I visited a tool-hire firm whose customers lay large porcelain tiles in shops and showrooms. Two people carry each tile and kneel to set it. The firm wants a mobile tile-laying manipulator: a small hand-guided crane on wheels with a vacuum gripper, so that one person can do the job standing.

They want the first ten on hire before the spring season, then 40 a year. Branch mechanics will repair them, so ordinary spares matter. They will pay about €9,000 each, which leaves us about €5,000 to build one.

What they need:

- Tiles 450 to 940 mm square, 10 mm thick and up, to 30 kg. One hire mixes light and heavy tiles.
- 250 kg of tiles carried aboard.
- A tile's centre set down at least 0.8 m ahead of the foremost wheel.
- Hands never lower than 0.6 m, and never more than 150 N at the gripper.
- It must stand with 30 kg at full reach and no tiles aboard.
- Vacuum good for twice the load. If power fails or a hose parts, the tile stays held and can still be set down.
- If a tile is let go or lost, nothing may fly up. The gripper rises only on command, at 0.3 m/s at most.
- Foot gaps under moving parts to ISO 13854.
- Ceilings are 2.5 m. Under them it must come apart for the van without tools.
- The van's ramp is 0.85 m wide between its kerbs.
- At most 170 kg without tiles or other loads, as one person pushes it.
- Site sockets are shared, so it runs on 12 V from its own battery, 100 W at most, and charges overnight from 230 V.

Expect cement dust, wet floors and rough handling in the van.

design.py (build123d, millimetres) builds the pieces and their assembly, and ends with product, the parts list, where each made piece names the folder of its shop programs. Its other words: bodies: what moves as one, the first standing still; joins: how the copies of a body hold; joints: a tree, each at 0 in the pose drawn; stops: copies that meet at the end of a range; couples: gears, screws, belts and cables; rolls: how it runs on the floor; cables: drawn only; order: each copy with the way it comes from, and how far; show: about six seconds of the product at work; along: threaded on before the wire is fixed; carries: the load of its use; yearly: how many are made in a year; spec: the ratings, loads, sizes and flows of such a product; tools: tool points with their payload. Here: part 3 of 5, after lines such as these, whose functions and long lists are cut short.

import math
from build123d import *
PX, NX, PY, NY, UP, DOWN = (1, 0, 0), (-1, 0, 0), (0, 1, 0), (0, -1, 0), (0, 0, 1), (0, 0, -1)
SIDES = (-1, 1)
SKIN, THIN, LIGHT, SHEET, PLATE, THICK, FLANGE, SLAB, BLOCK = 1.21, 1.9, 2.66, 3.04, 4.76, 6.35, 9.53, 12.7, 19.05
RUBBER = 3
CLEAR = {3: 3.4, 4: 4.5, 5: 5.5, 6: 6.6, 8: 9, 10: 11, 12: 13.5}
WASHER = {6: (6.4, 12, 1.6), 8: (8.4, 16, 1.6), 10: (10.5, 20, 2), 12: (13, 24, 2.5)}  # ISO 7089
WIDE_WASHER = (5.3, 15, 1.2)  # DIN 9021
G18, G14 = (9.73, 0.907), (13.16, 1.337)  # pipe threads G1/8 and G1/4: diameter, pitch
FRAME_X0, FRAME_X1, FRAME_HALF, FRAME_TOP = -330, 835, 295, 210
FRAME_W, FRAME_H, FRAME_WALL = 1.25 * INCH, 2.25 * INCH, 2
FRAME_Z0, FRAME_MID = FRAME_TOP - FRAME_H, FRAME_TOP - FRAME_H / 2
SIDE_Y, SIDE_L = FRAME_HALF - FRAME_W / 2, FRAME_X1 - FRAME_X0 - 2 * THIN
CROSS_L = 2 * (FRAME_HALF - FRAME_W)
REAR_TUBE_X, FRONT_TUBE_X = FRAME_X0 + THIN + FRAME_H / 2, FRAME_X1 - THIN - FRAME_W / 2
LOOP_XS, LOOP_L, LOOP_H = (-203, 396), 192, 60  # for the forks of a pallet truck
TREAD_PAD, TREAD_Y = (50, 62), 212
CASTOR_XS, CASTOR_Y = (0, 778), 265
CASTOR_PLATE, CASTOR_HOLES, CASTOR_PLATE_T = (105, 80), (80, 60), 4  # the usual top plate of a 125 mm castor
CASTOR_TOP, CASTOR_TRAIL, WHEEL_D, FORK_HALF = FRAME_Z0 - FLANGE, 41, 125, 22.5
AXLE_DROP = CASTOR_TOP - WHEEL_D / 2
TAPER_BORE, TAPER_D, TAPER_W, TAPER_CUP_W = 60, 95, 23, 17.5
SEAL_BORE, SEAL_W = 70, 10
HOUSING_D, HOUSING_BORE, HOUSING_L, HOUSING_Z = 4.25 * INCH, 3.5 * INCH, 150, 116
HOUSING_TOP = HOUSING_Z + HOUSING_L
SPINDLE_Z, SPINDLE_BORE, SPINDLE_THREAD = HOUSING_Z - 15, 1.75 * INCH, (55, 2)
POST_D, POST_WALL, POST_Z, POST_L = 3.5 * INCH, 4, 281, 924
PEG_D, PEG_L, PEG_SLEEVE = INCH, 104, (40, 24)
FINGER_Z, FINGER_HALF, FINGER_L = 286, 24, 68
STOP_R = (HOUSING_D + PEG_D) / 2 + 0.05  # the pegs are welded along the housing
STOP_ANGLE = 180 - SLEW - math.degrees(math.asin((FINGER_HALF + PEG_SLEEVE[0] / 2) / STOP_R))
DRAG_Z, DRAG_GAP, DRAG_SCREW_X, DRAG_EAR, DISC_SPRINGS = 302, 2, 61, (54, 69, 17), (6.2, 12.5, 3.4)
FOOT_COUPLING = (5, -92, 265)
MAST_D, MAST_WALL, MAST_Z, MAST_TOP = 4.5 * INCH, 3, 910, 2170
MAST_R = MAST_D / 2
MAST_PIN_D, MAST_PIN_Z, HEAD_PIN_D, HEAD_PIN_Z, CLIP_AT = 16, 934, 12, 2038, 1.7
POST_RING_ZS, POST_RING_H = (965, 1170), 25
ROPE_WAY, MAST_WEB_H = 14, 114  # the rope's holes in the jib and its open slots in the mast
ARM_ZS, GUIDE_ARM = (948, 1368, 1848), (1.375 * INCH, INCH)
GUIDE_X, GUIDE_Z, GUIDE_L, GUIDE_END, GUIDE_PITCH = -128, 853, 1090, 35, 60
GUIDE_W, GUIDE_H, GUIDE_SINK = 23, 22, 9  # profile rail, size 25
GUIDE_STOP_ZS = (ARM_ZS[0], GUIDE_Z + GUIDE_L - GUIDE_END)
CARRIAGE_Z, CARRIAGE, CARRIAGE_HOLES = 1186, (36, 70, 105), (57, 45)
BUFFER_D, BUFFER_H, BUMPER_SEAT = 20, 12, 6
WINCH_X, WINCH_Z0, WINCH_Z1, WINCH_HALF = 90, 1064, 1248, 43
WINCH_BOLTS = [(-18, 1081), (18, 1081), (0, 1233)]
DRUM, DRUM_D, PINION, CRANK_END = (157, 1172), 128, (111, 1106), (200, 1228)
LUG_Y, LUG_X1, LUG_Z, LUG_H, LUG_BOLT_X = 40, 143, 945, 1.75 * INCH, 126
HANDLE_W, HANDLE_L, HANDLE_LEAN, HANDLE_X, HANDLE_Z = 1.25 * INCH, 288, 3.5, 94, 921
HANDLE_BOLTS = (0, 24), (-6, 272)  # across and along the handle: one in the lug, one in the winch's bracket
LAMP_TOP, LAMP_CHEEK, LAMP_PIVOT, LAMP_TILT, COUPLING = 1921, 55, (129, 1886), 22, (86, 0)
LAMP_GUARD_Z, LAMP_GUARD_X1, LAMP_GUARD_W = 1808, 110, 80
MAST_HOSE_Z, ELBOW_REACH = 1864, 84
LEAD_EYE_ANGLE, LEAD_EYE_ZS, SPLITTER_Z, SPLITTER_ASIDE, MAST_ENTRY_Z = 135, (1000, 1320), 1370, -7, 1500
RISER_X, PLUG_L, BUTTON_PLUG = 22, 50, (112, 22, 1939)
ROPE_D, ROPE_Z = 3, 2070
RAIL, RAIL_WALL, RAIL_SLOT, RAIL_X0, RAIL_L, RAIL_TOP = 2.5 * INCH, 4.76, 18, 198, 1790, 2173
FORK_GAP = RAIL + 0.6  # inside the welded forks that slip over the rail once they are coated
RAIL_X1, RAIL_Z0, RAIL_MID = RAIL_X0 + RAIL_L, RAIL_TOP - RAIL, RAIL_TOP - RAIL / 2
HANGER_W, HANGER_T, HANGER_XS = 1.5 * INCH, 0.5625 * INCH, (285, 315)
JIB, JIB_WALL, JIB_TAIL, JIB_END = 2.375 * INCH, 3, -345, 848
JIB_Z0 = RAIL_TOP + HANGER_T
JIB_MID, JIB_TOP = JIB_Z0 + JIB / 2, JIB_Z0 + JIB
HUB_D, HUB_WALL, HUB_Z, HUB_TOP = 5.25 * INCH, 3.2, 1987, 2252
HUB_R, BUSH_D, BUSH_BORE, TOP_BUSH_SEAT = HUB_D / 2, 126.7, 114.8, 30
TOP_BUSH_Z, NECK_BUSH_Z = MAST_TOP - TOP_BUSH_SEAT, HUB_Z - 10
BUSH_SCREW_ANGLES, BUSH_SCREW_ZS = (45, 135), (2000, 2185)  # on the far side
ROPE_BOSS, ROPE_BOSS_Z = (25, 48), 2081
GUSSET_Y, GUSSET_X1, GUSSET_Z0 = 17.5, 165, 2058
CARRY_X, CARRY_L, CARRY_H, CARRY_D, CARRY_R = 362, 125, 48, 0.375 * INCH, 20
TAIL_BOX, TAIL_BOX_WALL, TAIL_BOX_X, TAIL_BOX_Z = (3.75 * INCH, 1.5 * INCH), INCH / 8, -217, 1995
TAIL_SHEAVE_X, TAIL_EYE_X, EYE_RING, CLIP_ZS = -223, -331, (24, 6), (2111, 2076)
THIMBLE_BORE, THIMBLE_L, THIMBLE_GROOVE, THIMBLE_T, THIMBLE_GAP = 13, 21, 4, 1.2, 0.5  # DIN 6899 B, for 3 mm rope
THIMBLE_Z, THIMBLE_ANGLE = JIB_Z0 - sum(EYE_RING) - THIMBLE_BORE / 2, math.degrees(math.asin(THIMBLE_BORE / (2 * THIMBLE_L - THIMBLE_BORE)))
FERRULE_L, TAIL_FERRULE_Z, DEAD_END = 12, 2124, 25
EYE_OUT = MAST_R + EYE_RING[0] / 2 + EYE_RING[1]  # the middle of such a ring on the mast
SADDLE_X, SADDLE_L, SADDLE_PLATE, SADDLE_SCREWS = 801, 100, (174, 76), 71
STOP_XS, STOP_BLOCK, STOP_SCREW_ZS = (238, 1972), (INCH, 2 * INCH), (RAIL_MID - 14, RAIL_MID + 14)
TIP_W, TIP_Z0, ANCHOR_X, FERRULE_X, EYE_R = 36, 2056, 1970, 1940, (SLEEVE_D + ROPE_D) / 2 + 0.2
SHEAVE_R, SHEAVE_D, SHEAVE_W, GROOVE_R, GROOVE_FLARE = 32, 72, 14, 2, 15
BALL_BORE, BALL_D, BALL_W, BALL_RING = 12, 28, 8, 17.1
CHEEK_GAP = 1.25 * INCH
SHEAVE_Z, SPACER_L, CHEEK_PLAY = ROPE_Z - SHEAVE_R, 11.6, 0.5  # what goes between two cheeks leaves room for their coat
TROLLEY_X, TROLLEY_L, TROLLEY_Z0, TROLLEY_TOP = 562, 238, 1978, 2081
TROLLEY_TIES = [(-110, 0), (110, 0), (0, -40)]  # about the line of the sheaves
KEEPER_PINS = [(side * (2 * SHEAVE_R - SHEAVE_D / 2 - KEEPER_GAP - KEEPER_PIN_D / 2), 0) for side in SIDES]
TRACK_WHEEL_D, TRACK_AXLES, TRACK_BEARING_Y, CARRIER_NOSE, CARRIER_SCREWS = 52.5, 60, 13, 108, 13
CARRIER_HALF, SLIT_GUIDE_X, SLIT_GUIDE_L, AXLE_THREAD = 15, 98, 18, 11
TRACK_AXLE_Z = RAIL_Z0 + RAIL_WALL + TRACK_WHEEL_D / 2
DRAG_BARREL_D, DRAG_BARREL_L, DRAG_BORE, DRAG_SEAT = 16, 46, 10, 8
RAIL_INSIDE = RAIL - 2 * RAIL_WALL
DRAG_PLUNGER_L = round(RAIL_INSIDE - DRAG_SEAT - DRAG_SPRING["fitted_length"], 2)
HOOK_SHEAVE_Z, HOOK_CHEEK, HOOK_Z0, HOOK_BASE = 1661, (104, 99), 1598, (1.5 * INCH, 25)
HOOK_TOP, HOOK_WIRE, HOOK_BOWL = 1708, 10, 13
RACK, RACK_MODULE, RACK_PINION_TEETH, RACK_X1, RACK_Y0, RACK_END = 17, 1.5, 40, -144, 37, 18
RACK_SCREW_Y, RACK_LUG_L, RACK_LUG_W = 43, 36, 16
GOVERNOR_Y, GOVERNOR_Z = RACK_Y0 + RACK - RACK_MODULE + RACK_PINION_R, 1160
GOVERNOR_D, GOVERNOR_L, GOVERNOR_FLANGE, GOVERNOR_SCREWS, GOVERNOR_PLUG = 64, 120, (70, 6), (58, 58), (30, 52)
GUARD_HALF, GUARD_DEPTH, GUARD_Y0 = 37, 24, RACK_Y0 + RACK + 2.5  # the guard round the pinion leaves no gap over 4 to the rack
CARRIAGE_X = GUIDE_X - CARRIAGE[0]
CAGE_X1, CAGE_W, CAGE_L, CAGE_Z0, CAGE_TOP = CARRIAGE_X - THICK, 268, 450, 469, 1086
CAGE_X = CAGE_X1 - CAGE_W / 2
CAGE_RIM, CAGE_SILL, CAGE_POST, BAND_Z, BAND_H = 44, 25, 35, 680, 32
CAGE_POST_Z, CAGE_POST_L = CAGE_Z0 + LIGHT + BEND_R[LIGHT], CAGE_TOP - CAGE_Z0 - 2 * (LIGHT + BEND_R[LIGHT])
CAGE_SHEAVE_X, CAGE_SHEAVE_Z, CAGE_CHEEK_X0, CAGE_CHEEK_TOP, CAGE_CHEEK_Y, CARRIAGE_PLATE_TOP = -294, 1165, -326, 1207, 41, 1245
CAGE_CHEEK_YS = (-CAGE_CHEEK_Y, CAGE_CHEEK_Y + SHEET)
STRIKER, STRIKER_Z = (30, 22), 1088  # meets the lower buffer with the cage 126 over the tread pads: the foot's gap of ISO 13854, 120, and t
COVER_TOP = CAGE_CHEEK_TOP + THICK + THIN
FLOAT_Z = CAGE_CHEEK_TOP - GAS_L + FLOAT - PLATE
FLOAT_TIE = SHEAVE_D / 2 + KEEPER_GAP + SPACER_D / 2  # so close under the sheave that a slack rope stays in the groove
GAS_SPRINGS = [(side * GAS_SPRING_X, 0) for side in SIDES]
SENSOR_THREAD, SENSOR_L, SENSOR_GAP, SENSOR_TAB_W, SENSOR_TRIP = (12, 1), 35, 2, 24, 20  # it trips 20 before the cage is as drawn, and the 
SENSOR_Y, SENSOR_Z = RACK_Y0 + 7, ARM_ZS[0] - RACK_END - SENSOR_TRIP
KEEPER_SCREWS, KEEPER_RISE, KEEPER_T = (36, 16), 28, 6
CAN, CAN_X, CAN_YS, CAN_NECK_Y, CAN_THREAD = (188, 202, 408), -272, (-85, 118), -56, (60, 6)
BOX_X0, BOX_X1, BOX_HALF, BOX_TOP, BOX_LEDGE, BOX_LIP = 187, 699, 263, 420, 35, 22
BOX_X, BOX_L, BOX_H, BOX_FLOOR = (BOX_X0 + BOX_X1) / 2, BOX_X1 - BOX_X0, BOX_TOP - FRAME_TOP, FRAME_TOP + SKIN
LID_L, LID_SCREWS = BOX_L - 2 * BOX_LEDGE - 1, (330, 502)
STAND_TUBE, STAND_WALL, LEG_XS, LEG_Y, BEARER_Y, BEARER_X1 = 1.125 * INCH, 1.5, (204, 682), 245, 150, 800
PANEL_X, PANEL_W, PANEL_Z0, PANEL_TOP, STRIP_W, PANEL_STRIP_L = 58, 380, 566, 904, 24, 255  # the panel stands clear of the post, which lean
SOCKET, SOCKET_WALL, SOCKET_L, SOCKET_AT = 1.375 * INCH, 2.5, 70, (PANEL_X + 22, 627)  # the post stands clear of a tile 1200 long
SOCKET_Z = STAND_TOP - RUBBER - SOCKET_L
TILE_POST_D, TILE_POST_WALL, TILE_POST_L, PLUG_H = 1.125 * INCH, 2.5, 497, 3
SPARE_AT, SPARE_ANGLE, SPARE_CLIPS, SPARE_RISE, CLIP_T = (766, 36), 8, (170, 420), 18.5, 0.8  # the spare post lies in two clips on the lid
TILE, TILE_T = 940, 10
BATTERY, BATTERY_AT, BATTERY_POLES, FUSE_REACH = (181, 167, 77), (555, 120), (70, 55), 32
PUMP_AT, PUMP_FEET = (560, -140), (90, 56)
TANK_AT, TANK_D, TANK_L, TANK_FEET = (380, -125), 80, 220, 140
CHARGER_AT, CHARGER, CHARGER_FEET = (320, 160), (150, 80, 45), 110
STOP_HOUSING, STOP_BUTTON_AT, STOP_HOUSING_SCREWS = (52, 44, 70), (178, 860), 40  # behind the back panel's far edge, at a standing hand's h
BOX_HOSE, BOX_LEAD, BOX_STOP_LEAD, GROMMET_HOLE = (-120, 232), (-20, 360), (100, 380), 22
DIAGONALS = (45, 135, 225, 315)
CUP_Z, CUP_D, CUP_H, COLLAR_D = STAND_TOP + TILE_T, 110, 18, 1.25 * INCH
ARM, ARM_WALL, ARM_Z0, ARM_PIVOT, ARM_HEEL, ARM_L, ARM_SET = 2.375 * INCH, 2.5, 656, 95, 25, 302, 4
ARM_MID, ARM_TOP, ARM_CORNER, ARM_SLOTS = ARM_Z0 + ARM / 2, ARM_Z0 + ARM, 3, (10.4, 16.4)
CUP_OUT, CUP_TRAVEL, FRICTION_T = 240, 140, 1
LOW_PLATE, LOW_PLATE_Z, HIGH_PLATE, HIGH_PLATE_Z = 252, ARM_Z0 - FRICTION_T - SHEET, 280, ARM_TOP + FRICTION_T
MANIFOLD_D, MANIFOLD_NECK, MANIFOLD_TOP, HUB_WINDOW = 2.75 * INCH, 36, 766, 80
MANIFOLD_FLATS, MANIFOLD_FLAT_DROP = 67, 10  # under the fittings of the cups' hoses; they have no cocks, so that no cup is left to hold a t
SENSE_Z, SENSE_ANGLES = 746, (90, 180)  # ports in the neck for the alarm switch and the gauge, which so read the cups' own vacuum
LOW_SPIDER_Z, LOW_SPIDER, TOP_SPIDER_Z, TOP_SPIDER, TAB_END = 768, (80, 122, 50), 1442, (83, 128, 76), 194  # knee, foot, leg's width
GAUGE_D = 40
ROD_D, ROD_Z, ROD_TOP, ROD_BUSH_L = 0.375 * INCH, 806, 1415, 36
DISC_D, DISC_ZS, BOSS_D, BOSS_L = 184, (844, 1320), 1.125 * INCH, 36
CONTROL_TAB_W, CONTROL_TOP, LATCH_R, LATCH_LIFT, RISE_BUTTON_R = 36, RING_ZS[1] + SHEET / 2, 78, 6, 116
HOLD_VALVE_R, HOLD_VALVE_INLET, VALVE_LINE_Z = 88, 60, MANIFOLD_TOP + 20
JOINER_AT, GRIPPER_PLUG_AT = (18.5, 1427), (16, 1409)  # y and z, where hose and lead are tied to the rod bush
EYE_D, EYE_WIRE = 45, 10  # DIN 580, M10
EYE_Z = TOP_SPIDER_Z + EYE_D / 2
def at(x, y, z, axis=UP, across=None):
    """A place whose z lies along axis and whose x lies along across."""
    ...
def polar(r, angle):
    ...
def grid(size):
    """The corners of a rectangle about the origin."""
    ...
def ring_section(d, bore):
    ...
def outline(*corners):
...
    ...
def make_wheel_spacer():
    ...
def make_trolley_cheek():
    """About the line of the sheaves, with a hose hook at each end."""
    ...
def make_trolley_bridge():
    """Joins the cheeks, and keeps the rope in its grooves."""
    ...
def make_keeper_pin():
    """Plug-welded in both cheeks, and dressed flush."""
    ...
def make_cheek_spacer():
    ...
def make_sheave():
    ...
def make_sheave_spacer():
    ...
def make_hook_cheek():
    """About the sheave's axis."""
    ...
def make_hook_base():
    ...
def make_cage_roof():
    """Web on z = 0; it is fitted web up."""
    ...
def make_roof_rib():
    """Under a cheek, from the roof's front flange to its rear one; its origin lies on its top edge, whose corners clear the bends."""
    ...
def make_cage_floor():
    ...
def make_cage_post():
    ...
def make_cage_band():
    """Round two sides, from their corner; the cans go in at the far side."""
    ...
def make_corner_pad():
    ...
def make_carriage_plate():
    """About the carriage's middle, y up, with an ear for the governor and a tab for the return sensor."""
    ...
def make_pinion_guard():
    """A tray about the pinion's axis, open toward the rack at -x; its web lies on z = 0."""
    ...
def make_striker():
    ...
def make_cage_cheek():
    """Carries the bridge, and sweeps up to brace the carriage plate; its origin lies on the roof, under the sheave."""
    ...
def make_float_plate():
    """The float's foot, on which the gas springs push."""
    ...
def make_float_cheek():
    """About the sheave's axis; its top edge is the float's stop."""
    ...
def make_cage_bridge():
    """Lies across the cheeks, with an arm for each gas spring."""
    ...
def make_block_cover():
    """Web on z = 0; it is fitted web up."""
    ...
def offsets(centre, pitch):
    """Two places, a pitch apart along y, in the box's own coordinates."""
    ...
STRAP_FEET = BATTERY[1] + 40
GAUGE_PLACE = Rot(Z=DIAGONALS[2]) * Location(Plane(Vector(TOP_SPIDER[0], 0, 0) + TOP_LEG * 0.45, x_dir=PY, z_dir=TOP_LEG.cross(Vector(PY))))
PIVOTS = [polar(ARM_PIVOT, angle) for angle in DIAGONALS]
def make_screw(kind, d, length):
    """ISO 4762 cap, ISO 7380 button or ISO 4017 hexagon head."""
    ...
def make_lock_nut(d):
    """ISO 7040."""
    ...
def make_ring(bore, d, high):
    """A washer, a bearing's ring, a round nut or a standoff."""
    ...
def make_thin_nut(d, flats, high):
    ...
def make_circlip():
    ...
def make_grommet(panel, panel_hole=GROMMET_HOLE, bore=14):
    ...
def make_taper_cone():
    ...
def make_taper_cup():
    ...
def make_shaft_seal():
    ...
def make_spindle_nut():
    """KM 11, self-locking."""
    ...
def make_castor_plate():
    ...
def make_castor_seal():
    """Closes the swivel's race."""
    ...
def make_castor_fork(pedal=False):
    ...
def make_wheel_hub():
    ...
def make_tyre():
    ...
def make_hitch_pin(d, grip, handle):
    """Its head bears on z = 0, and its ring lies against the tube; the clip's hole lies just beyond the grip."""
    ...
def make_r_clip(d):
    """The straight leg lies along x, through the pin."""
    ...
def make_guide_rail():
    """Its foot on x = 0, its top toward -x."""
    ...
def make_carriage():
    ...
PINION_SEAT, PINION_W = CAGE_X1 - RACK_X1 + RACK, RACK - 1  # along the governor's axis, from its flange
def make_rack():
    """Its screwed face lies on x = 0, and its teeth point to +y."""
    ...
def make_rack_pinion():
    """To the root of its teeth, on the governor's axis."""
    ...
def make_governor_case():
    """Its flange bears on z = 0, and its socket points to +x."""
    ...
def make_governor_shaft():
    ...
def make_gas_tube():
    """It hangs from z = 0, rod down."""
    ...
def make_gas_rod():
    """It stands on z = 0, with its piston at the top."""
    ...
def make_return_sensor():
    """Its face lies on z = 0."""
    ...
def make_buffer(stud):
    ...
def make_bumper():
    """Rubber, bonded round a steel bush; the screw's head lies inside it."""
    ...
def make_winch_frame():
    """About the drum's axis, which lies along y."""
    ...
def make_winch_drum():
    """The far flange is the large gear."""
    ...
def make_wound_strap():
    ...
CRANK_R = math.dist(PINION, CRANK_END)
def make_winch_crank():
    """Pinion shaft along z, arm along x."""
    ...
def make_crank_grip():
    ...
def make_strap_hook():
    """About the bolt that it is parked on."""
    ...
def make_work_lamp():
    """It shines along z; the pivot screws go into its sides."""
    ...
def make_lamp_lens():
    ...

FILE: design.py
def make_elbow():
    """A bulkhead elbow for 8 mm hose, M12, with a quick coupling along x."""
    stud, reach = 16, ELBOW_REACH
    with BuildPart() as elbow:
        rod(12, (0, 0, 0), DOWN, stud)
        hexagon(19, (0, 0, 0), UP, 6)
        rod(20, (0, 0, 6), UP, 24)
        rod(16, (0, 0, 18), PX, reach)
        rod(23, (reach - 36, 0, 18), PX, 26)
        hole(8.2, (0, 0, -stud), UP, stud + 22)
        hole(8.2, (0, 0, 18), PX, reach)
    return elbow.part


def make_push_in(thread, length, body, hose):
    with BuildPart() as fitting:
        rod(thread, (0, 0, 0), DOWN, length)
        hexagon(body, (0, 0, 0), UP, 7)
        rod(body - 1, (0, 0, 7), UP, 9)
        hole(hose + 0.1, (0, 0, 4), UP, 12)
        hole(thread / 2, (0, 0, -length), UP, length + 4)
    return fitting.part


def make_inline_plug(d, bore=0):
    """A plug in its socket, or with a bore a hose joiner."""
    with BuildPart() as plug:
        revolve(half_section([(d - 4, 0), (d - 2, 15), (d, 15), (d, PLUG_L - 15), (d - 2, PLUG_L - 15), (d - 4, PLUG_L)], [(bore, 0), (bore, PLUG_L)]), Axis.Z)
    return plug.part


def make_eye_ring():
    """A weld-on ring; its foot lies on z = 0."""
    bore, wire = EYE_RING
    with BuildPart() as ring:
        with Locations(Location(Plane((0, 0, bore / 2 + wire), z_dir=PY))):
            Torus((bore + wire) / 2, wire / 2)
        brick((-8, 8), (-4, 4), (0, 5))
    return ring.part


def make_rope_clip():
    """DIN 741, for 3 mm rope."""
    with BuildPart() as clip:
        extrude(rectangle(20, 14, 4), 5, both=True)
        for side in SIDES:
            rod(4, (side * 6, -16, 0), PY, 10)
            hexagon(7, (side * 6, -7, 0), NY, 4)
        extrude(Rot(Z=90) * slot_outline(7, 3.4), 5, both=True, mode=Mode.SUBTRACT)
    return clip.part


def make_rope_ferrule():
    """Swaged over both strands of the rope's eye."""
    with BuildPart() as ferrule:
        extrude(ring_section(9, 6.6), FERRULE_L / 2, both=True)
    return ferrule.part


def round_thimble(r):
    """Points and directions round the thimble, at r from the middle of its bow: up one leg, over the crown and down the other."""
    leg = (THIMBLE_BORE - THIMBLE_GAP) / 2 / math.tan(math.radians(THIMBLE_ANGLE))
    bow = [(Vector(polar(r, angle)), Vector(polar(1, angle + 90))) for angle in (-THIMBLE_ANGLE, 90, 180 + THIMBLE_ANGLE)]
    (first, rising), _, (last, falling) = bow
    return [(first - rising * leg, rising), *bow, (last + falling * leg, falling)]


def make_rope_thimble():
    """About the middle of its bow; its open point lies toward -y."""
    r = THIMBLE_BORE / 2 + THIMBLE_T + THIMBLE_GROOVE / 2
    points, ways = zip(*round_thimble(r))
    with BuildPart() as thimble:
        with BuildLine():
            Line(points[:2])
            ThreePointArc(points[1:4])
            Line(points[3:])
        with BuildSketch(Plane(points[0], x_dir=UP, z_dir=ways[0])):
            Circle(THIMBLE_GROOVE / 2 + THIMBLE_T)
            Circle(THIMBLE_GROOVE / 2, mode=Mode.SUBTRACT)
            Rectangle(THIMBLE_BORE, THIMBLE_BORE, align=(Align.CENTER, Align.MIN), mode=Mode.SUBTRACT)
        sweep()
    return thimble.part

def make_swivel():
    """Its M12 stud points up from z = 0."""
    with BuildPart() as swivel:
        revolve(half_section([(35, -20), (36, -18), (36, 0), (12, 0), (12, 20)], [(16.1, -20), (16.1, -14), (28.1, -14), (28.1, -6), (0, -6), (0, 20)]), Axis.Z)
    return swivel.part


HOOK_DROP = HOOK_Z0 - (EYE_Z + EYE_D / 2 - EYE_WIRE + HOOK_BOWL - HOOK_WIRE / 2)


def make_hook_latch():
    with BuildPart() as latch:
        extrude(Plane.YZ * outline((-12.8, -48.02), (-12, -48.02), (-7, -HOOK_DROP - 1), (-7.8, -HOOK_DROP - 1)), 5, both=True)
    return latch.part


def make_hook():
    bowl = -HOOK_DROP
    with BuildPart() as hook:
        with BuildLine(Plane.YZ):
            CenterArc((0, bowl), HOOK_BOWL, 180, 180)
            Spline((HOOK_BOWL, bowl), (0, -46), tangents=((0, 1), (0, 1)))
        with BuildSketch(Plane((0, -HOOK_BOWL, bowl))):
            Circle(HOOK_WIRE / 2)
        sweep()
        revolve(half_section([(14, -58), (22, -46), (32, -28), (32, -20.1), (16, -20.1), (16, -14), (28, -14), (28, -6.1)]), Axis.Z)
        rod(12, (0, -15, -42), PY, 30)
    return hook.part


def make_eye_bolt():
    with BuildPart() as eye:
        with Locations(Location(Plane((0, 0, EYE_D / 2), z_dir=PY))):
            Torus((EYE_D - EYE_WIRE) / 2, EYE_WIRE / 2)
        revolve(half_section([(10, -17), (10, 0), (25, 0), (23, 6)]), Axis.Z)
    return eye.part


def make_can(tap=False):
    """A 15 litre jerrican, with its neck toward -y."""
    with BuildPart() as can:
        extrude(rectangle(CAN[0], CAN[1], 24), CAN[2])
        fillet(can.edges().group_by(Axis.Z)[-1], 22)
        extrude(Plane.YZ * outline((-16, CAN[2] - 20), (62, CAN[2] - 20), (60, CAN[2] + 62, 22), (-12, CAN[2] + 62, 18)), 55, both=True)
        extrude(Plane.YZ * slot_outline(50, 26, (24, CAN[2] + 26)), 55, both=True, mode=Mode.SUBTRACT)
        rod(60, (0, CAN_NECK_Y, CAN[2] - 10), UP, 38)
        if tap:
            rod(18, (-24, -CAN[1] / 2, 105), NY, 26)
            rod(14, (-24, -CAN[1] / 2 - 18, 122), DOWN, 50)
            rod(8, (-24, -CAN[1] / 2 - 18, 120), UP, 32)  # its stem and knob, for a standing hand
            rod(26, (-24, -CAN[1] / 2 - 18, 150), UP, 20)
    return can.part


def make_can_cap():
    with BuildPart() as cap:
        revolve(half_section([(72, 0), (70, 26), (66, 28)], [(60, 0), (60, 24), (0, 24), (0, 28)]), Axis.Z)
        with Locations((0, 0, 8)), PolarLocations(38, 4):
            Box(10, 6, 16)
    return cap.part


def make_tile():
    with BuildPart() as tile:
        extrude(rectangle(TILE, TILE), TILE_T)
    return tile.part


def make_suction_cup():
    with BuildPart() as cup:
        revolve(half_section([(CUP_D, 0), (CUP_D, 3), (94, 9), (92, 15), (86, CUP_H), (G14[0], CUP_H), (G14[0], CUP_H + 9)], [(CUP_D - 10, 0), (80, 6), (5, 7), (5, CUP_H + 9)]), Axis.Z)
    return cup.part


def make_star_knob():
    with BuildPart() as knob:
        extrude(Plane.XY.offset(25) * star(74, 7, 9), 17)
        chamfer(knob.edges().group_by(Axis.Z)[-1], 2.5)
        revolve(half_section([(26, 0), (26, 20), (34, 25)]), Axis.Z)
        hole(10, (0, 0, 0), UP, 30)
    return knob.part


def make_grip_valve():
    """Rotary slide valve: cups below, vacuum line at +x, silencer at -x, position switch at +y."""
    with BuildPart() as valve:
        rod(G14[0], (0, 0, 0), DOWN, 11)
        hexagon(22, (0, 0, 0), UP, 6)
        extrude(Plane.XY.offset(6) * rectangle(32, 32, 4), 28)
        for side in SIDES:
            hexagon(20, (side * 16, 0, 20), (side, 0, 0), 10)
            rod(15, (side * 26, 0, 20), (side, 0, 0), 10)
        brick((-10, 10), (16, 28), (10, 30))
        hole(8.2, (36, 0, 20), NX, 20)
        hole(7, (0, 0, -11), UP, 22)
        hole(10.1, (0, 0, 34), DOWN, 12)
    return valve.part


def make_valve_stem():
    with BuildPart() as stem:
        revolve(half_section([(10, 23), (10, 34), (20, 34), (20, 60)]), Axis.Z)
        hole(9.6, (0, 0, ROD_Z - MANIFOLD_TOP), UP, 30)
        hole(6, (0, -10, 51), PY, 10)
    return stem.part


def make_hold_valve():
    """A non-return elbow on an M8 foot; its outlet points to -x."""
    head = VALVE_LINE_Z - HIGH_PLATE_Z - SHEET
    with BuildPart() as valve:
        revolve(half_section([(8, -14), (8, 0), (12, 0), (12, 24), (16, 27), (16, head + 6), (12, head + 9)]), Axis.Z)
        hexagon(17, (0, 0, 0), UP, 7)
        for angle in (180, HOLD_VALVE_INLET):
            rod(14, (0, 0, head), (*polar(1, angle), 0), 22)
        for angle in (180, HOLD_VALVE_INLET):
            hole(8.2, (*polar(22, angle), head), (*polar(-1, angle), 0), 14)
    return valve.part


def make_latch_body():
    """An indexing plunger; its hexagon bears on z = 0."""
    with BuildPart() as body:
        rod(12, (0, 0, 0), DOWN, 18)
        hexagon(14, (0, 0, 0), UP, 6)
        holes(6.1, [(0, 0)])
        hole(9.1, (0, 0, -14), UP, 4 + LATCH_LIFT)
    return body.part


def make_latch_pin():
    with BuildPart() as pin:
        revolve(half_section([(5, -25.5), (6, -25), (6, -14), (9, -14), (9, -10), (6, -10), (6, 6), (13, 6), (13, 14), (22, 19), (22, 26), (18, 28)]), Axis.Z)
    return pin.part


def make_rise_button():
    with BuildPart() as button:
        revolve(half_section([(14, -24), (14, -12), (16, -12), (16, 0), (20, 0), (20, 12), (14, 12), (14, 32), (11, 35)]), Axis.Z)
    return button.part


def make_gauge():
    """Its bezel lies on z = 0; an elbow for its hose stands behind the case."""
    with BuildPart() as gauge:
        revolve(half_section([(12, -36), (12, -26), (GAUGE_D, -26), (GAUGE_D, 0), (47, 0), (45, 5), (38, 5), (38, 3)]), Axis.Z)
        rod(11, (6, 0, -38), NX, 21)
        hole(4.1, (-15, 0, -38), PX, 12)
    return gauge.part


def make_alarm_switch():
    """Its stud points to -z, and its terminals to +z."""
    with BuildPart() as switch:
        revolve(half_section([(G18[0], -7), (G18[0], 0), (14, 0), (14, 6), (23, 6), (23, 36), (20, 40)]), Axis.Z)
        hexagon(19, (0, 0, 0), UP, 6)
        hole(3, (0, 0, -7), UP, 10)
    return switch.part


def make_battery():
    """Lying on its side, with the terminals toward -y."""
    with BuildPart() as battery:
        extrude(rectangle(BATTERY[0], BATTERY[1], 4), BATTERY[2])
        for side in SIDES:
            rod(12, (side * BATTERY_POLES[0], -BATTERY[1] / 2, BATTERY_POLES[1]), NY, 6)
        hole(5, (BATTERY_POLES[0], -BATTERY[1] / 2 - 6, BATTERY_POLES[1]), PY, 10)
    return battery.part


def make_battery_fuse():
    """A covered holder whose lug, on z = 0, is screwed to the plus pole."""
    with BuildPart() as fuse:
        extrude(slot_outline(30, 12, (-9, 0)), 2)
        extrude(rectangle(30, 20, 3, (-FUSE_REACH + 5, 0)), 12)
        holes(CLEAR[5], [(0, 0)])
    return fuse.part


def make_pump():
    with BuildPart() as pump:
        for x, y in grid(PUMP_FEET):
            rod(18, (x, y, 0), UP, 15)
        extrude(Plane.XY.offset(15) * rectangle(PUMP_FEET[0] + 22, PUMP_FEET[1] + 22, 8), 3)
        rod(54, (-20, 0, 44), PX, 100)
        extrude(Plane.XY.offset(18) * rectangle(62, 62, 10, (-48, 0)), 80)
        for side in SIDES:
            rod(10, (-79, side * 16, 86), NX, 14)
        for x, y in grid(PUMP_FEET):
            hole(5, (x, y, 0), UP, 11)
    return pump.part


TANK_PORTS, TANK_TOP = (-75, -25, 25), TANK_D + 16


def make_reservoir():
    with BuildPart() as tank:
        with Locations(Location(Plane((0, 0, TANK_D / 2 + 8), z_dir=PY))):
            Cylinder(TANK_D / 2, TANK_L)
        fillet(tank.edges().filter_by(GeomType.CIRCLE), 18)
        for side in SIDES:
            brick((-25, 25), (side * TANK_FEET / 2 - 10, side * TANK_FEET / 2 + 10), (0, 22))
            hole(5, (0, side * TANK_FEET / 2, 0), UP, 11)
        for y in TANK_PORTS:
            rod(24, (0, y, TANK_D), UP, 16)
            hole(G14[0], (0, y, TANK_TOP), DOWN, 12)
    return tank.part


def make_tank_fitting(d, high, spout):
    """Check valve, vacuum switch or filter, on a G1/4 stud."""
    with BuildPart() as fitting:
        rod(G14[0], (0, 0, 0), DOWN, 10)
        hexagon(19, (0, 0, 0), UP, 8)
        rod(d, (0, 0, 8), UP, high - 8)
        rod(12, (0, 0, high - 10), PX, d / 2 + spout)
    return fitting.part


def make_charger():
    with BuildPart() as charger:
        extrude(rectangle(CHARGER[0], CHARGER[1], 5), CHARGER[2])
        for side in SIDES:
            hole(5, (side * CHARGER_FEET / 2, 0, 0), UP, 11)
    return charger.part


def make_stop_housing():
    """Its screwed side lies on x = 0, with the screws on y = 0."""
    deep, wide, high = STOP_HOUSING
    with BuildPart() as housing:
        extrude(Plane.XZ.offset(10) * rectangle(deep, high, 5, (-deep / 2, 0)), -wide)
        for side in SIDES:
            hole(5, (0, 0, side * STOP_HOUSING_SCREWS / 2), NX, 10)
    return housing.part


def make_stop_button():
    with BuildPart() as button:
        revolve(half_section([(30, 0), (30, 8), (20, 8), (20, 18), (40, 18), (40, 26), (28, 32)]), Axis.Z)
    return button.part


def make_lamp_switch():
    with BuildPart() as switch:
        revolve(half_section([(20, -30), (20, -12), (22, -12), (22, 0), (28, 0), (28, 6), (20, 6), (20, 10)]), Axis.Z)
    return switch.part


def make_post_clip():
    """Its foot lies on z = 0, and the post along x."""
    half, foot, mouth = 8, 7, 11
    lip = SPARE_RISE + math.sqrt((TILE_POST_D / 2) ** 2 - mouth ** 2)
    with BuildPart() as clip:
        rod(TILE_POST_D + 2 * CLIP_T, (-half, 0, SPARE_RISE), PX, 2 * half)
        brick((-half, half), (-foot - CLIP_T, foot + CLIP_T), (0, SPARE_RISE))
        hole(TILE_POST_D, (-half, 0, SPARE_RISE), PX, 2 * half)
        brick((-half, half), (-foot, foot), (CLIP_T, SPARE_RISE), Mode.SUBTRACT)
        brick((-half, half), (-mouth, mouth), (SPARE_RISE, 2 * SPARE_RISE), Mode.SUBTRACT)
        for side in SIDES:
            extrude(Plane.YZ * outline((side * mouth, lip + 0.2), (side * (mouth + CLIP_T), lip - 0.2), (side * (mouth + 4 + CLIP_T), lip + 6), (side * (mouth + 4), lip + 6.4)), half, both=True)
        hole(CLEAR[5], (0, 0, 0), UP, CLIP_T)
    return clip.part


def make_mast_plug():
    """In its socket's coordinates; the ring screws on to the socket's sleeve."""
    with BuildPart() as plug:
        revolve(half_section([(29, 6), (30, 7), (30, 22), (22, 24), (22, 44), (13, 58)], [(24, 6), (24, 16), (17.8, 16), (17.8, 6), (0, 6), (0, 58)]), Axis.Z)
    return plug.part


def make_panel_socket():
    """The mains inlet, or the socket for the mast's lead."""
    with BuildPart() as inlet:
        revolve(half_section([(18, -30), (18, -12), (20, -12), (20, 0), (28, 0), (28, 4), (24, 4), (24, 16)], [(0, -30), (0, 2), (18, 2), (18, 16)]), Axis.Z)
    return inlet.part


# ---- Places

CASTORS = [Pos(x, side * CASTOR_Y, CASTOR_TOP) for x in CASTOR_XS for side in SIDES]
FORKS = [place * Rot(Z=180 if k < 2 else 0) for k, place in enumerate(CASTORS)]
WHEELS = [place * at(CASTOR_TRAIL, 0, -AXLE_DROP, PY) for place in FORKS]
TAPERS = [Pos(0, 0, HOUSING_TOP - SEAL_W - TAPER_W), at(0, 0, HOUSING_Z + TAPER_W, DOWN)]
PEGS = [Pos(*polar(STOP_R, side * STOP_ANGLE), FRAME_TOP + FLANGE) for side in SIDES]
DRAG_SHOES = [at(0, 0, DRAG_Z + BLOCK, DOWN), Pos(0, 0, DRAG_Z)]
DRAG_SCREWS = [at(side * DRAG_SCREW_X, 0, DRAG_Z + BLOCK / 2, NY) for side in SIDES]
ELBOW = Pos(*COUPLING, LAMP_TOP)
RACK_SCREWS = [at(RACK_X1 + RACK_LUG_L, RACK_SCREW_Y, z, PX) for z in ARM_ZS]
GOVERNOR, CAGE_BLOCK = at(CAGE_X1, GOVERNOR_Y, GOVERNOR_Z, NX), Pos(CAGE_SHEAVE_X, 0, 0)
PINION_FACE = GOVERNOR * at(0, 0, PINION_SEAT - PINION_W, DOWN)
SENSOR = at(RACK_X1 - RACK - SENSOR_GAP, SENSOR_Y, SENSOR_Z, NX)
MAST_SOCKET, FAR_SIDE = at(BOX_X0, *BOX_LEAD, NX), Rot(Z=LEAD_EYE_ANGLE)
CRANK = at(PINION[0], 0, PINION[1], PY, (CRANK_END[0] - PINION[0], 0, CRANK_END[1] - PINION[1]))
LUG_FACE, STRAP_HOOK = LUG_Y + PLATE, at(LUG_BOLT_X, -4, LUG_Z, NY) * Rot(Z=6)
HANDLE = Pos(HANDLE_X, -LUG_FACE - HANDLE_W / 2, HANDLE_Z) * Rot(Y=-HANDLE_LEAN)
LAMP = Pos(LAMP_PIVOT[0], 0, LAMP_PIVOT[1]) * Rot(Y=90 + LAMP_TILT)
MAST_PIN, HEAD_PIN = at(0, -MAST_R, MAST_PIN_Z, NY), at(HUB_R, 0, HEAD_PIN_Z, PX)
SLOPE = Vector(GUSSET_TOE - GUSSET_RUN, 0, GUSSET_TOE - GUSSET_RISE)
THIMBLE = at(TAIL_EYE_X, 0, THIMBLE_Z, PX)
STOPS = [at(STOP_XS[0], 0, RAIL_MID, NY), at(STOP_XS[1], 0, RAIL_MID, PY, NX)]
TRACK_WHEELS = [at(TROLLEY_X + i * TRACK_AXLES, 0, TRACK_AXLE_Z, (0, j, 0)) for i in SIDES for j in SIDES]
SLIT_GUIDES = [Pos(TROLLEY_X + side * SLIT_GUIDE_X, 0, TRACK_AXLE_Z - CARRIER_HALF - SLIT_GUIDE_L) for side in SIDES]
SHEAVES = {"cage sheave": ("float", CAGE_SHEAVE_X, CAGE_SHEAVE_Z, SHEET), "tail sheave": ("mast", TAIL_SHEAVE_X, SHEAVE_Z, TAIL_BOX_WALL),  # on which body, where, its cheeks
           "inner sheave": ("trolley", TROLLEY_X - 2 * SHEAVE_R, SHEAVE_Z, SHEET), "outer sheave": ("trolley", TROLLEY_X + 2 * SHEAVE_R, SHEAVE_Z, SHEET),
           "hook sheave": ("hook block", TROLLEY_X, HOOK_SHEAVE_Z, SHEET)}
SHEAVE_AXES = [(at(x, 0, z, NY), CHEEK_GAP / 2 + cheek) for _, x, z, cheek in SHEAVES.values()]
BALL_BEARINGS = [axis * Pos(0, 0, -BALL_W / 2) for axis, _ in SHEAVE_AXES] + [place * Pos(0, 0, TRACK_BEARING_Y) for place in TRACK_WHEELS]
CHEEK_YS, RAIL_FACES = (-CHEEK_GAP / 2, CHEEK_GAP / 2 + SHEET), (-FORK_GAP / 2, FORK_GAP / 2 + SHEET)
CHEEK_TIES = [*[(TROLLEY_X + x, SHEAVE_Z + z) for x, z in TROLLEY_TIES], (CAGE_SHEAVE_X, CAGE_SHEAVE_Z - FLOAT_TIE)]
TROLLEY_DRAG = at(TROLLEY_X, -RAIL_INSIDE / 2, TRACK_AXLE_Z, PY)
CAGE_CORNERS = [Pos(CAGE_X + i * (CAGE_W / 2 - LIGHT), j * (CAGE_L / 2 - LIGHT)) * Rot(Z=turn) for i, j, turn in ((-1, -1, 0), (1, -1, 90), (1, 1, 180), (-1, 1, 270))]
KEEPER_POINTS = [(CAGE_SHEAVE_X + x, y) for x, y in grid(KEEPER_SCREWS)]
CANS = [Pos(CAN_X, y, CAGE_Z0 + LIGHT) for y in CAN_YS]
LOOSE_CAP = Vector(-288, -218, 749)
CAP_LUG = LOOSE_CAP + (0, 14, 35)
STOWED_POST = Pos(*SPARE_AT, BOX_TOP + SPARE_RISE) * Rot(Z=SPARE_ANGLE) * Rot(Y=-90)
STOP_STATION = Pos(PANEL_X, *STOP_BUTTON_AT)
TILE_POSTS = [Pos(*SOCKET_AT, SOCKET_Z + PLUG_H), STOWED_POST]
LID_POINTS = [(BOX_X + x, y) for x, y in grid(LID_SCREWS)]
HOLDER_POINTS = [(BOX_X + x, y) for x, y in offsets(BATTERY_AT, STRAP_FEET)]
PLUS_POLE, MINUS_POLE = [at(BATTERY_AT[0] + side * BATTERY_POLES[0], BATTERY_AT[1] - BATTERY[1] / 2 - 6, BOX_FLOOR + BATTERY_POLES[1], NY) for side in (1, -1)]
TANK_FITTINGS = [Pos(TANK_AT[0], TANK_AT[1] + y, BOX_FLOOR + TANK_TOP) for y in TANK_PORTS]
GRIPPER = Pos(TROLLEY_X, 0, 0)
ARM_SETS = [-ARM_SET, ARM_SET, -ARM_SET, ARM_SET]
ARMS = [GRIPPER * Pos(*pivot) * Rot(Z=angle + turn) for pivot, angle, turn in zip(PIVOTS, DIAGONALS, ARM_SETS)]
CUPS = [arm * Pos(CUP_OUT, 0) for arm in ARMS]
MANIFOLD_FITTINGS = [GRIPPER * Rot(Z=angle) * at(MANIFOLD_FLATS / 2, 0, ARM_MID, PX) for angle in DIAGONALS]
GAUGE = GRIPPER * Pos(0, 0, TOP_SPIDER_Z - LIGHT / 2) * GAUGE_PLACE * Pos(0, 0, LIGHT / 2)
LATCH, RISE_BUTTON = (GRIPPER * Pos(r, 0, CONTROL_TOP) for r in (LATCH_R, RISE_BUTTON_R))
ALARM_SWITCH, GAUGE_FITTING = (GRIPPER * Rot(Z=angle) * at(MANIFOLD_NECK / 2, 0, SENSE_Z, PX) for angle in SENSE_ANGLES)
JOINER, GRIPPER_PLUG = (GRIPPER * at(-PLUG_L / 2, y, z, PX) for y, z in (JOINER_AT, GRIPPER_PLUG_AT))
SET_SCREW_ZS = [MANIFOLD_TOP + 51, *(z + SHEET + BOSS_L - 10 for z in DISC_ZS)]

if __name__ == "__main__":
    def many(piece, places):
        return [place * piece for place in places]

    assembly = Compound(children=[
        *many(make_side_tube(), [at(FRAME_X0 + THIN, side * SIDE_Y, FRAME_MID, PX) for side in SIDES]),  # Side tube
        *many(make_cross_tube(), [at(REAR_TUBE_X, -CROSS_L / 2, FRAME_TOP - FRAME_W / 2, PY, UP), at(FRONT_TUBE_X, -CROSS_L / 2, FRAME_MID, PY)]),  # Cross tube
        *many(make_box_bearer(), [at(x, -CROSS_L / 2, FRAME_MID, PY) for x in LEG_XS]),  # Box bearer
        *many(make_tube_cap(), [at(x, side * SIDE_Y, FRAME_MID, PX) for x in (FRAME_X0, FRAME_X1 - THIN) for side in SIDES]),  # Tube cap
        Pos(0, 0, FRAME_TOP) * make_deck(),  # Deck-1
        *many(make_castor_pad(), CASTORS),  # Castor pad
        *many(make_fork_loop(), [Pos(x, side * SIDE_Y, FRAME_Z0 - LOOP_H) for x in LOOP_XS for side in SIDES]),  # Fork loop
        *many(make_tread_pad(), [Pos(REAR_TUBE_X, side * TREAD_Y, FRAME_TOP) for side in SIDES]),  # Tread pad
        *many(make_castor_plate(), CASTORS[:2]),  # Castor plate
        *many(make_castor_seal(), CASTORS[:2]),  # Castor seal
        *many(make_castor_fork(), FORKS[:2]),  # Castor fork
        *many(make_wheel_hub(), WHEELS[:2]),  # Castor wheel
        *many(make_tyre(), WHEELS[:2]),  # Castor tyre
        *many(make_castor_plate(), CASTORS[2:]),  # Brake castor plate
        *many(make_castor_seal(), CASTORS[2:]),  # Brake castor seal
        *many(make_castor_fork(pedal=True), FORKS[2:]),  # Brake castor fork
        *many(make_wheel_hub(), WHEELS[2:]),  # Brake castor wheel
        *many(make_tyre(), WHEELS[2:]),  # Brake castor tyre
        *many(make_screw("button", 8, 12), [place * at(x, y, -CASTOR_PLATE_T, DOWN) for place in CASTORS for x, y in grid(CASTOR_HOLES)]),  # Castor screw

        Pos(0, 0, HOUSING_Z) * make_bearing_housing(),  # Bearing housing-1
        Pos(0, 0, FRAME_TOP) * make_housing_flange(),  # Housing flange-1
        *many(make_stop_peg(), PEGS),  # Stop peg
        *many(make_peg_sleeve(), [place * Pos(0, 0, DRAG_Z - PEG_SLEEVE[1] - FRAME_TOP - FLANGE) for place in PEGS]),  # Peg sleeve
        *many(make_drag_shoe(), DRAG_SHOES),  # Drag shoe
        *many(make_ring(*DISC_SPRINGS), [place * Pos(0, 0, DRAG_EAR[2]) for place in DRAG_SCREWS]),  # Disc springs
        *many(make_screw("cap", 6, 50), [place * Pos(0, 0, DRAG_EAR[2] + DISC_SPRINGS[2]) for place in DRAG_SCREWS]),  # Drag screw
        *many(make_ring(*WASHER[6]), [place * at(0, 0, -DRAG_EAR[2], DOWN) for place in DRAG_SCREWS]),  # Drag washer
        *many(make_lock_nut(6), [place * at(0, 0, -DRAG_EAR[2] - WASHER[6][2], DOWN) for place in DRAG_SCREWS]),  # Drag nut
        *many(make_screw("hexagon", 12, 35), [Pos(x, y, FRAME_TOP + FLANGE) for x, y in FOOT_BOLTS]),  # Foot bolt
        *many(make_lock_nut(12), [at(x, y, FRAME_TOP - THICK, DOWN) for x, y in FOOT_BOLTS]),  # Foot nut
        *many(make_taper_cup(), TAPERS),  # Slew bearing cup
        *many(make_taper_cone(), TAPERS),  # Slew bearing cone
        Pos(0, 0, HOUSING_TOP - SEAL_W) * make_shaft_seal(),  # Shaft seal-1
        Pos(0, 0, HOUSING_TOP + 1) * make_dust_ring(),  # Dust ring-1
        Pos(0, 0, SPINDLE_Z) * make_spindle(),  # Spindle-1
        Pos(0, 0, HOUSING_Z - SKIN) * make_grease_shield(),  # Grease shield-1
        Pos(0, 0, HOUSING_Z - SKIN - 11) * make_spindle_nut(),  # Spindle nut-1
        Pos(0, 0, POST_Z) * make_post(),  # Post-1
        *many(make_post_ring(), [Pos(0, 0, z) for z in POST_RING_ZS]),  # Post ring
        at(0, 0, FINGER_Z, UP, NX) * make_stop_finger(),  # Stop finger-1
        Pos(0, 0, MAST_Z - THICK) * make_mast_seat(),  # Mast seat-1
        at(*FOOT_COUPLING, NX) * make_inline_plug(20, 8),  # Foot coupling-1

        Pos(0, 0, MAST_Z) * make_mast(),  # Mast-1
        *many(make_mast_web(), [at(0, y, MAST_TOP - MAST_WEB_H / 2, NY) for y in (-ROPE_WAY / 2, ROPE_WAY / 2 + SHEET)]),  # Mast web
        *many(make_grommet(4.6), [at(MAST_R - 4.6, 0, MAST_HOSE_Z, PX), FAR_SIDE * at(MAST_R - 4.6, 0, MAST_ENTRY_Z, PX)]),  # Mast grommet
        *many(make_eye_ring(), [FAR_SIDE * at(MAST_R, 0, z, PX) for z in LEAD_EYE_ZS]),  # Lead eye
        *many(make_inline_plug(13), [at(*BUTTON_PLUG, PX), GRIPPER_PLUG]),  # Lead plug
        FAR_SIDE * Pos(EYE_OUT, SPLITTER_ASIDE, SPLITTER_Z) * make_inline_plug(18),  # Lead splitter-1
        MAST_PIN * make_hitch_pin(MAST_PIN_D, MAST_D, 60),  # Mast pin-1
        MAST_PIN * Pos(0, 0, -MAST_D - CLIP_AT) * make_r_clip(MAST_PIN_D),  # Mast pin clip-1
        *many(make_guide_arm(), [at(GUIDE_X, 0, z, PX, UP) for z in ARM_ZS]),  # Guide arm
        Pos(GUIDE_X, 0, GUIDE_Z) * make_guide_rail(),  # Guide rail-1
        *many(make_screw("cap", 6, 25), [at(GUIDE_X - GUIDE_H + GUIDE_SINK, 0, z, NX) for z in ARM_ZS[1:]]),  # Guide screw
        *many(make_bumper(), [at(GUIDE_X - GUIDE_H, 0, z, NX) for z in GUIDE_STOP_ZS]),  # Guide buffer
        *many(make_screw("cap", 6, 40), [at(GUIDE_X - GUIDE_H - BUMPER_SEAT, 0, z, NX) for z in GUIDE_STOP_ZS]),  # Buffer screw
        at(GUIDE_X, 0, GUIDE_STOP_ZS[1], PX) * make_lock_nut(6),  # Buffer nut-1
        *many(make_rack_lug(), [Pos(0, 0, z - SLAB / 2) for z in ARM_ZS]),  # Rack lug
        Pos(RACK_X1, RACK_Y0, ARM_ZS[0] - RACK_END) * make_rack(),  # Rack-1
        *many(make_ring(*WIDE_WASHER), RACK_SCREWS),  # Rack washer
        *many(make_screw("button", 5, 45), [place * Pos(0, 0, WIDE_WASHER[2]) for place in RACK_SCREWS]),  # Rack screw
        Pos(GUIDE_X, 0, CARRIAGE_Z) * make_carriage(),  # Carriage-1
        at(WINCH_X, 0, (WINCH_Z0 + WINCH_Z1) / 2, NX) * make_winch_bracket(),  # Winch bracket-1
        Pos(DRUM[0], 0, DRUM[1]) * make_winch_frame(),  # Winch frame-1
        at(DRUM[0], 0, DRUM[1], PY) * make_winch_drum(),  # Winch drum-1
        at(DRUM[0], 0, DRUM[1], PY) * Pos(0, 0, -4) * make_wound_strap(),  # Winch strap-1

        CRANK * make_winch_crank(),  # Winch crank-1
        CRANK * Pos(CRANK_R, 0, WINCH_HALF + 30) * make_crank_grip(),  # Crank grip-1
        *many(make_screw("cap", 10, 20), [at(WINCH_X + 3, y, z, PX) for y, z in WINCH_BOLTS]),  # Winch screw
        *many(make_lock_nut(10), [at(WINCH_X - PLATE, y, z, NX) for y, z in WINCH_BOLTS]),  # Winch nut
        *many(make_mast_lug(), [at(0, side * (LUG_Y + PLATE / 2), LUG_Z, (0, 0, side)) for side in SIDES]),  # Mast lug
        at(LUG_BOLT_X, 0.1 - LUG_Y, LUG_Z, PY) * make_lug_sleeve(),  # Lug sleeve-1
        STRAP_HOOK * make_strap_hook(),  # Strap hook-1
        at(LUG_BOLT_X, -LUG_FACE, LUG_Z, NY) * make_screw("hexagon", 10, 110),  # Lug bolt-1
        at(LUG_BOLT_X, LUG_FACE, LUG_Z, PY) * make_lock_nut(10),  # Lug nut-1
        HANDLE * make_slew_handle(),  # Slew handle-1
        HANDLE * Pos(0, 0, HANDLE_L) * make_hose_hook(),  # Hose hook-1
        *many(make_screw("button", 6, 16), [HANDLE * at(x, HANDLE_W / 2 - STAND_WALL, z, NY) for x, z in HANDLE_BOLTS]),  # Handle screw
        *many(make_lock_nut(6), [HANDLE * at(x, HANDLE_W / 2 + PLATE, z, PY) for x, z in HANDLE_BOLTS]),  # Handle nut
        Pos(0, 0, LAMP_TOP) * make_lamp_bracket(),  # Lamp bracket-1
        Pos(0, 0, LAMP_GUARD_Z) * make_lamp_guard(),  # Lamp guard-1
        ELBOW * make_elbow(),  # Hose coupling-1
        ELBOW * at(0, 0, -SHEET, DOWN) * make_thin_nut(12, 18, 6),  # Coupling nut-1
        LAMP * make_work_lamp(),  # Work lamp-1
        LAMP * make_lamp_lens(),  # Work lamp lens-1
        *many(make_screw("button", 6, 12), [at(LAMP_PIVOT[0], side * (MAST_R + SHEET), LAMP_PIVOT[1], (0, side, 0)) for side in SIDES]),  # Lamp screw

        Pos(0, 0, HUB_Z) * make_hub(),  # Hub-1
        Pos(0, 0, HUB_TOP) * make_hub_cap(),  # Hub cap-1
        at(-HUB_R - SLAB, 0, ROPE_BOSS_Z, PX) * make_rope_boss(),  # Rope boss-1
        Pos(0, 0, TOP_BUSH_Z) * make_top_bush(),  # Top bush-1
        Pos(0, 0, NECK_BUSH_Z) * make_neck_bush(),  # Neck bush-1
        *many(make_screw("button", 6, 8), [Rot(Z=angle) * at(HUB_R, 0, z, PX) for z in BUSH_SCREW_ZS for angle in BUSH_SCREW_ANGLES]),  # Bush screw
        HEAD_PIN * make_hitch_pin(HEAD_PIN_D, HUB_D, 22),  # Head pin-1
        HEAD_PIN * Pos(0, 0, -HUB_D - CLIP_AT) * Rot(Z=180) * make_r_clip(HEAD_PIN_D),  # Head pin clip-1
        Pos(0, 0, JIB_MID) * make_jib_tube(),  # Jib tube-1
        at(0, 0, JIB_MID, UP, NX) * make_tail_tube(),  # Tail tube-1
        at(JIB_TAIL, 0, JIB_MID, PX) * make_tail_cap(),  # Tail cap-1
        *many(make_gusset(), [at(GUSSET_X0, y, JIB_Z0, NY) for y in (-GUSSET_Y, GUSSET_Y + PLATE)]),  # Gusset
        at(GUSSET_X1, 0, JIB_Z0 - GUSSET_TOE, (SLOPE.Z, 0, -SLOPE.X), tuple(SLOPE)) * make_gusset_web(),  # Gusset web-1
        at(CARRY_X, JIB / 2, JIB_MID, PY, PX) * make_carry_handle(),  # Carry handle-1
        Pos(TAIL_BOX_X, 0, TAIL_BOX_Z) * make_tail_housing(),  # Tail housing-1
        at(TAIL_EYE_X, 0, JIB_Z0, DOWN) * make_eye_ring(),  # Tail eye-1
        THIMBLE * make_rope_thimble(),  # Rope thimble-1
        *many(make_rope_clip(), [Pos(TAIL_EYE_X, 0, z) for z in CLIP_ZS]),  # Rope clip
        Pos(sum(HANGER_XS) / 2, 0, RAIL_TOP) * make_hanger_pad(),  # Hanger pad-1

        Pos(RAIL_X0, 0, RAIL_MID) * make_rail(),  # Rail-1
        at(SADDLE_X, 0, JIB_TOP + PLATE, DOWN) * make_saddle(),  # Saddle-1
        Pos(SADDLE_X, 0, RAIL_TOP) * make_saddle_plate(),  # Saddle plate-1
        Pos(SADDLE_X, 0, JIB_TOP + PLATE) * make_ring(*WASHER[12]),  # Saddle washer-1
        Pos(SADDLE_X, 0, JIB_TOP + PLATE + WASHER[12][2]) * make_screw("hexagon", 12, 25),  # Saddle bolt-1
        at(SADDLE_X, 0, JIB_TOP - JIB_WALL, DOWN) * make_thin_nut(12, 19, 10),  # Saddle nut-1
        *many(make_screw("button", 8, 16), [at(x, 0, RAIL_TOP - RAIL_WALL, DOWN) for x in (*HANGER_XS, SADDLE_X - SADDLE_SCREWS, SADDLE_X + SADDLE_SCREWS)]),  # Hanger screw
        *many(make_rear_strap(), [at(STOP_XS[0], y, RAIL_MID, NY) for y in RAIL_FACES]),  # Rear strap
        at(STOP_XS[0] - PLATE / 2, 0, ROPE_Z, PX) * make_rope_guide(),  # Rope guide-1
        *many(make_tip_cheek(), [at(STOP_XS[1], y, RAIL_MID, NY) for y in RAIL_FACES]),  # Tip cheek
        at(RAIL_X1, 0, RAIL_MID, PX) * make_tip_plate(),  # Tip plate-1
        at(RAIL_X1 + SHEET, 0, RAIL_TOP - 16, PX, UP) * make_eye_ring(),  # Tip eye-1
        at(ANCHOR_X, -RAIL / 2, ROPE_Z, PY) * make_anchor_sleeve(),  # Anchor sleeve-1
        at(ANCHOR_X, -RAIL_FACES[1], ROPE_Z, NY) * make_screw("button", 8, 80),  # Anchor bolt-1
        at(ANCHOR_X, RAIL_FACES[1], ROPE_Z, PY) * make_lock_nut(8),  # Anchor nut-1
        *many(make_rope_ferrule(), [at(FERRULE_X, 0, ROPE_Z + 0.6, PX), Pos(TAIL_EYE_X, 0, TAIL_FERRULE_Z)]),  # Rope ferrule
        *many(make_stop_block(), STOPS),  # Stop block
        *many(make_buffer(18), [place * at(STOP_BLOCK[0] / 2, 0, 0, PX) for place in STOPS]),  # Rail buffer
        *many(make_screw("button", 6, 20), [at(x, side * RAIL_FACES[1], z, (0, side, 0)) for x in STOP_XS for side in SIDES for z in STOP_SCREW_ZS]),  # Stop screw

        at(TROLLEY_X, SLAB / 2, TRACK_AXLE_Z, NY) * make_carrier(),  # Carrier-1
        TROLLEY_DRAG * make_drag_barrel(),  # Drag barrel-1
        TROLLEY_DRAG * Pos(0, 0, DRAG_SEAT) * make_drag_spring(),  # Drag spring-1
        TROLLEY_DRAG * Pos(0, 0, RAIL_INSIDE - DRAG_PLUNGER_L) * make_drag_plunger(),  # Drag plunger-1
        *many(make_slit_guide(), SLIT_GUIDES),  # Slit guide
        *many(make_screw("cap", 5, 25), [place * at(0, 0, 0, DOWN) for place in SLIT_GUIDES]),  # Slit guide screw
        *many(make_wheel_axle(), [place * Pos(0, 0, 0.1 - TRACK_BEARING_Y - BALL_W) for place in TRACK_WHEELS[::2]]),  # Wheel axle
        *many(make_wheel_spacer(), [place * Pos(0, 0, SLAB / 2) for place in TRACK_WHEELS]),  # Wheel spacer
        *many(make_track_wheel(), [place * Pos(0, 0, TRACK_BEARING_Y - 3) for place in TRACK_WHEELS]),  # Track wheel
        *many(make_ring(*WIDE_WASHER), [place * Pos(0, 0, TRACK_BEARING_Y + BALL_W) for place in TRACK_WHEELS]),  # Axle washer
        *many(make_screw("button", 5, 10), [place * Pos(0, 0, TRACK_BEARING_Y + BALL_W + WIDE_WASHER[2]) for place in TRACK_WHEELS]),  # Axle screw
        *many(make_trolley_cheek(), [at(TROLLEY_X, y, SHEAVE_Z, NY) for y in CHEEK_YS]),  # Trolley cheek
        Pos(TROLLEY_X, 0, TROLLEY_TOP - PLATE) * make_trolley_bridge(),  # Trolley bridge-1
        *many(make_keeper_pin(), [at(TROLLEY_X + x, -CHEEK_YS[1], SHEAVE_Z + z, PY) for x, z in KEEPER_PINS]),  # Keeper pin
        *many(make_screw("cap", 8, 16), [at(TROLLEY_X + side * CARRIER_SCREWS, 0, TROLLEY_TOP - PLATE, DOWN) for side in SIDES]),  # Carrier screw
        *many(make_cheek_spacer(), [at(x, (CHEEK_PLAY - CHEEK_GAP) / 2, z, PY) for x, z in CHEEK_TIES]),  # Cheek spacer
        *many(make_screw("button", 5, 45), [at(x, -CHEEK_YS[1], z, NY) for x, z in CHEEK_TIES]),  # Cheek screw
        *many(make_lock_nut(5), [at(x, CHEEK_YS[1], z, PY) for x, z in CHEEK_TIES]),  # Cheek nut
        *many(make_sheave(), [axis * Pos(0, 0, -SHEAVE_W / 2) for axis, _ in SHEAVE_AXES]),  # Sheave
        *many(make_ring(BALL_BORE, BALL_RING, BALL_W), BALL_BEARINGS),  # Bearing inner ring
        *many(make_ring(BALL_RING + 0.1, BALL_D, BALL_W), BALL_BEARINGS),  # Bearing outer ring
        *many(make_circlip(), [place * Pos(0, 0, BALL_W + 0.02) for place in BALL_BEARINGS]),  # Circlip
        *many(make_sheave_spacer(), [axis * at(0, 0, side * (BALL_W / 2 + SPACER_L), (0, 0, -side)) for axis, _ in SHEAVE_AXES for side in SIDES]),  # Sheave spacer
        *many(make_screw("button", 8, 50), [axis * Pos(0, 0, face) for axis, face in SHEAVE_AXES]),  # Sheave bolt
        *many(make_lock_nut(8), [axis * at(0, 0, -face, DOWN) for axis, face in SHEAVE_AXES]),  # Sheave nut
        *many(make_hook_cheek(), [at(TROLLEY_X, y, HOOK_SHEAVE_Z, NY) for y in CHEEK_YS]),  # Hook cheek
        Pos(TROLLEY_X, 0, HOOK_Z0) * make_hook_base(),  # Hook base-1
        Pos(TROLLEY_X, 0, HOOK_Z0) * make_swivel(),  # Hook swivel-1
        Pos(TROLLEY_X, 0, HOOK_Z0) * make_hook(),  # Hook-1
        Pos(TROLLEY_X, 0, HOOK_Z0) * make_hook_latch(),  # Hook latch-1

        at(CAGE_X, 0, CAGE_TOP, DOWN) * make_cage_roof(),  # Cage roof-1
        *many(make_roof_rib(), [at(CAGE_X, y, CAGE_TOP - LIGHT, NY) for y in CAGE_CHEEK_YS]),  # Roof rib
        Pos(CAGE_X, 0, CAGE_Z0) * make_cage_floor(),  # Cage floor-1
        *many(make_cage_post(), [place * Pos(0, 0, CAGE_POST_Z) for place in CAGE_CORNERS]),  # Cage post
        at(CAGE_X1, -CAGE_L / 2, BAND_Z, UP, PY) * make_cage_band(),  # Cage band-1
        *many(make_corner_pad(), [place * Pos(23, 23, z) for z in (CAGE_TOP, CAGE_Z0 - RUBBER) for place in CAGE_CORNERS]),  # Corner pad
        at(CAGE_X1, 0, CARRIAGE_Z, PX) * make_carriage_plate(),  # Carriage plate-1
        *many(make_screw("cap", 8, 16), [at(CAGE_X1, y, CARRIAGE_Z + z, NX) for y, z in grid(CARRIAGE_HOLES)]),  # Carriage screw
        at(CARRIAGE_X, 0, STRIKER_Z, PX) * make_striker(),  # Striker-1
        at(CARRIAGE_X + GUARD_DEPTH, GOVERNOR_Y, GOVERNOR_Z, NX) * make_pinion_guard(),  # Pinion guard-1
        SENSOR * make_return_sensor(),  # Return sensor-1
        at(CAGE_X1, SENSOR_Y, SENSOR_Z, NX) * make_thin_nut(SENSOR_THREAD[0], 17, 4),  # Sensor nut-1
        GOVERNOR * make_governor_case(),  # Governor case-1
        GOVERNOR * make_governor_shaft(),  # Governor shaft-1
        *many(make_screw("cap", 5, 12), [GOVERNOR * Pos(x, y, GOVERNOR_FLANGE[1]) for x, y in grid(GOVERNOR_SCREWS)]),  # Governor screw
        GOVERNOR * make_rack_pinion(),  # Rack pinion-1
        PINION_FACE * make_ring(*WIDE_WASHER),  # Pinion washer-1
        PINION_FACE * Pos(0, 0, WIDE_WASHER[2]) * make_screw("button", 5, 10),  # Pinion screw-1
        *many(make_cage_cheek(), [at(CAGE_SHEAVE_X, y, CAGE_TOP, NY) for y in CAGE_CHEEK_YS]),  # Cage cheek
        CAGE_BLOCK * Pos(0, 0, FLOAT_Z) * make_float_plate(),  # Float plate-1
        *many(make_float_cheek(), [at(CAGE_SHEAVE_X, y, CAGE_SHEAVE_Z, NY) for y in CHEEK_YS]),  # Float cheek
        *many(make_gas_tube(), [CAGE_BLOCK * Pos(x, y, CAGE_CHEEK_TOP) for x, y in GAS_SPRINGS]),  # Gas spring tube
        *many(make_gas_rod(), [CAGE_BLOCK * Pos(x, y, FLOAT_Z + PLATE) for x, y in GAS_SPRINGS]),  # Gas spring rod
        Pos(CAGE_SHEAVE_X, 0, CAGE_CHEEK_TOP) * make_cage_bridge(),  # Cage bridge-1
        at(CAGE_SHEAVE_X, 0, COVER_TOP, DOWN) * make_block_cover(),  # Block cover-1
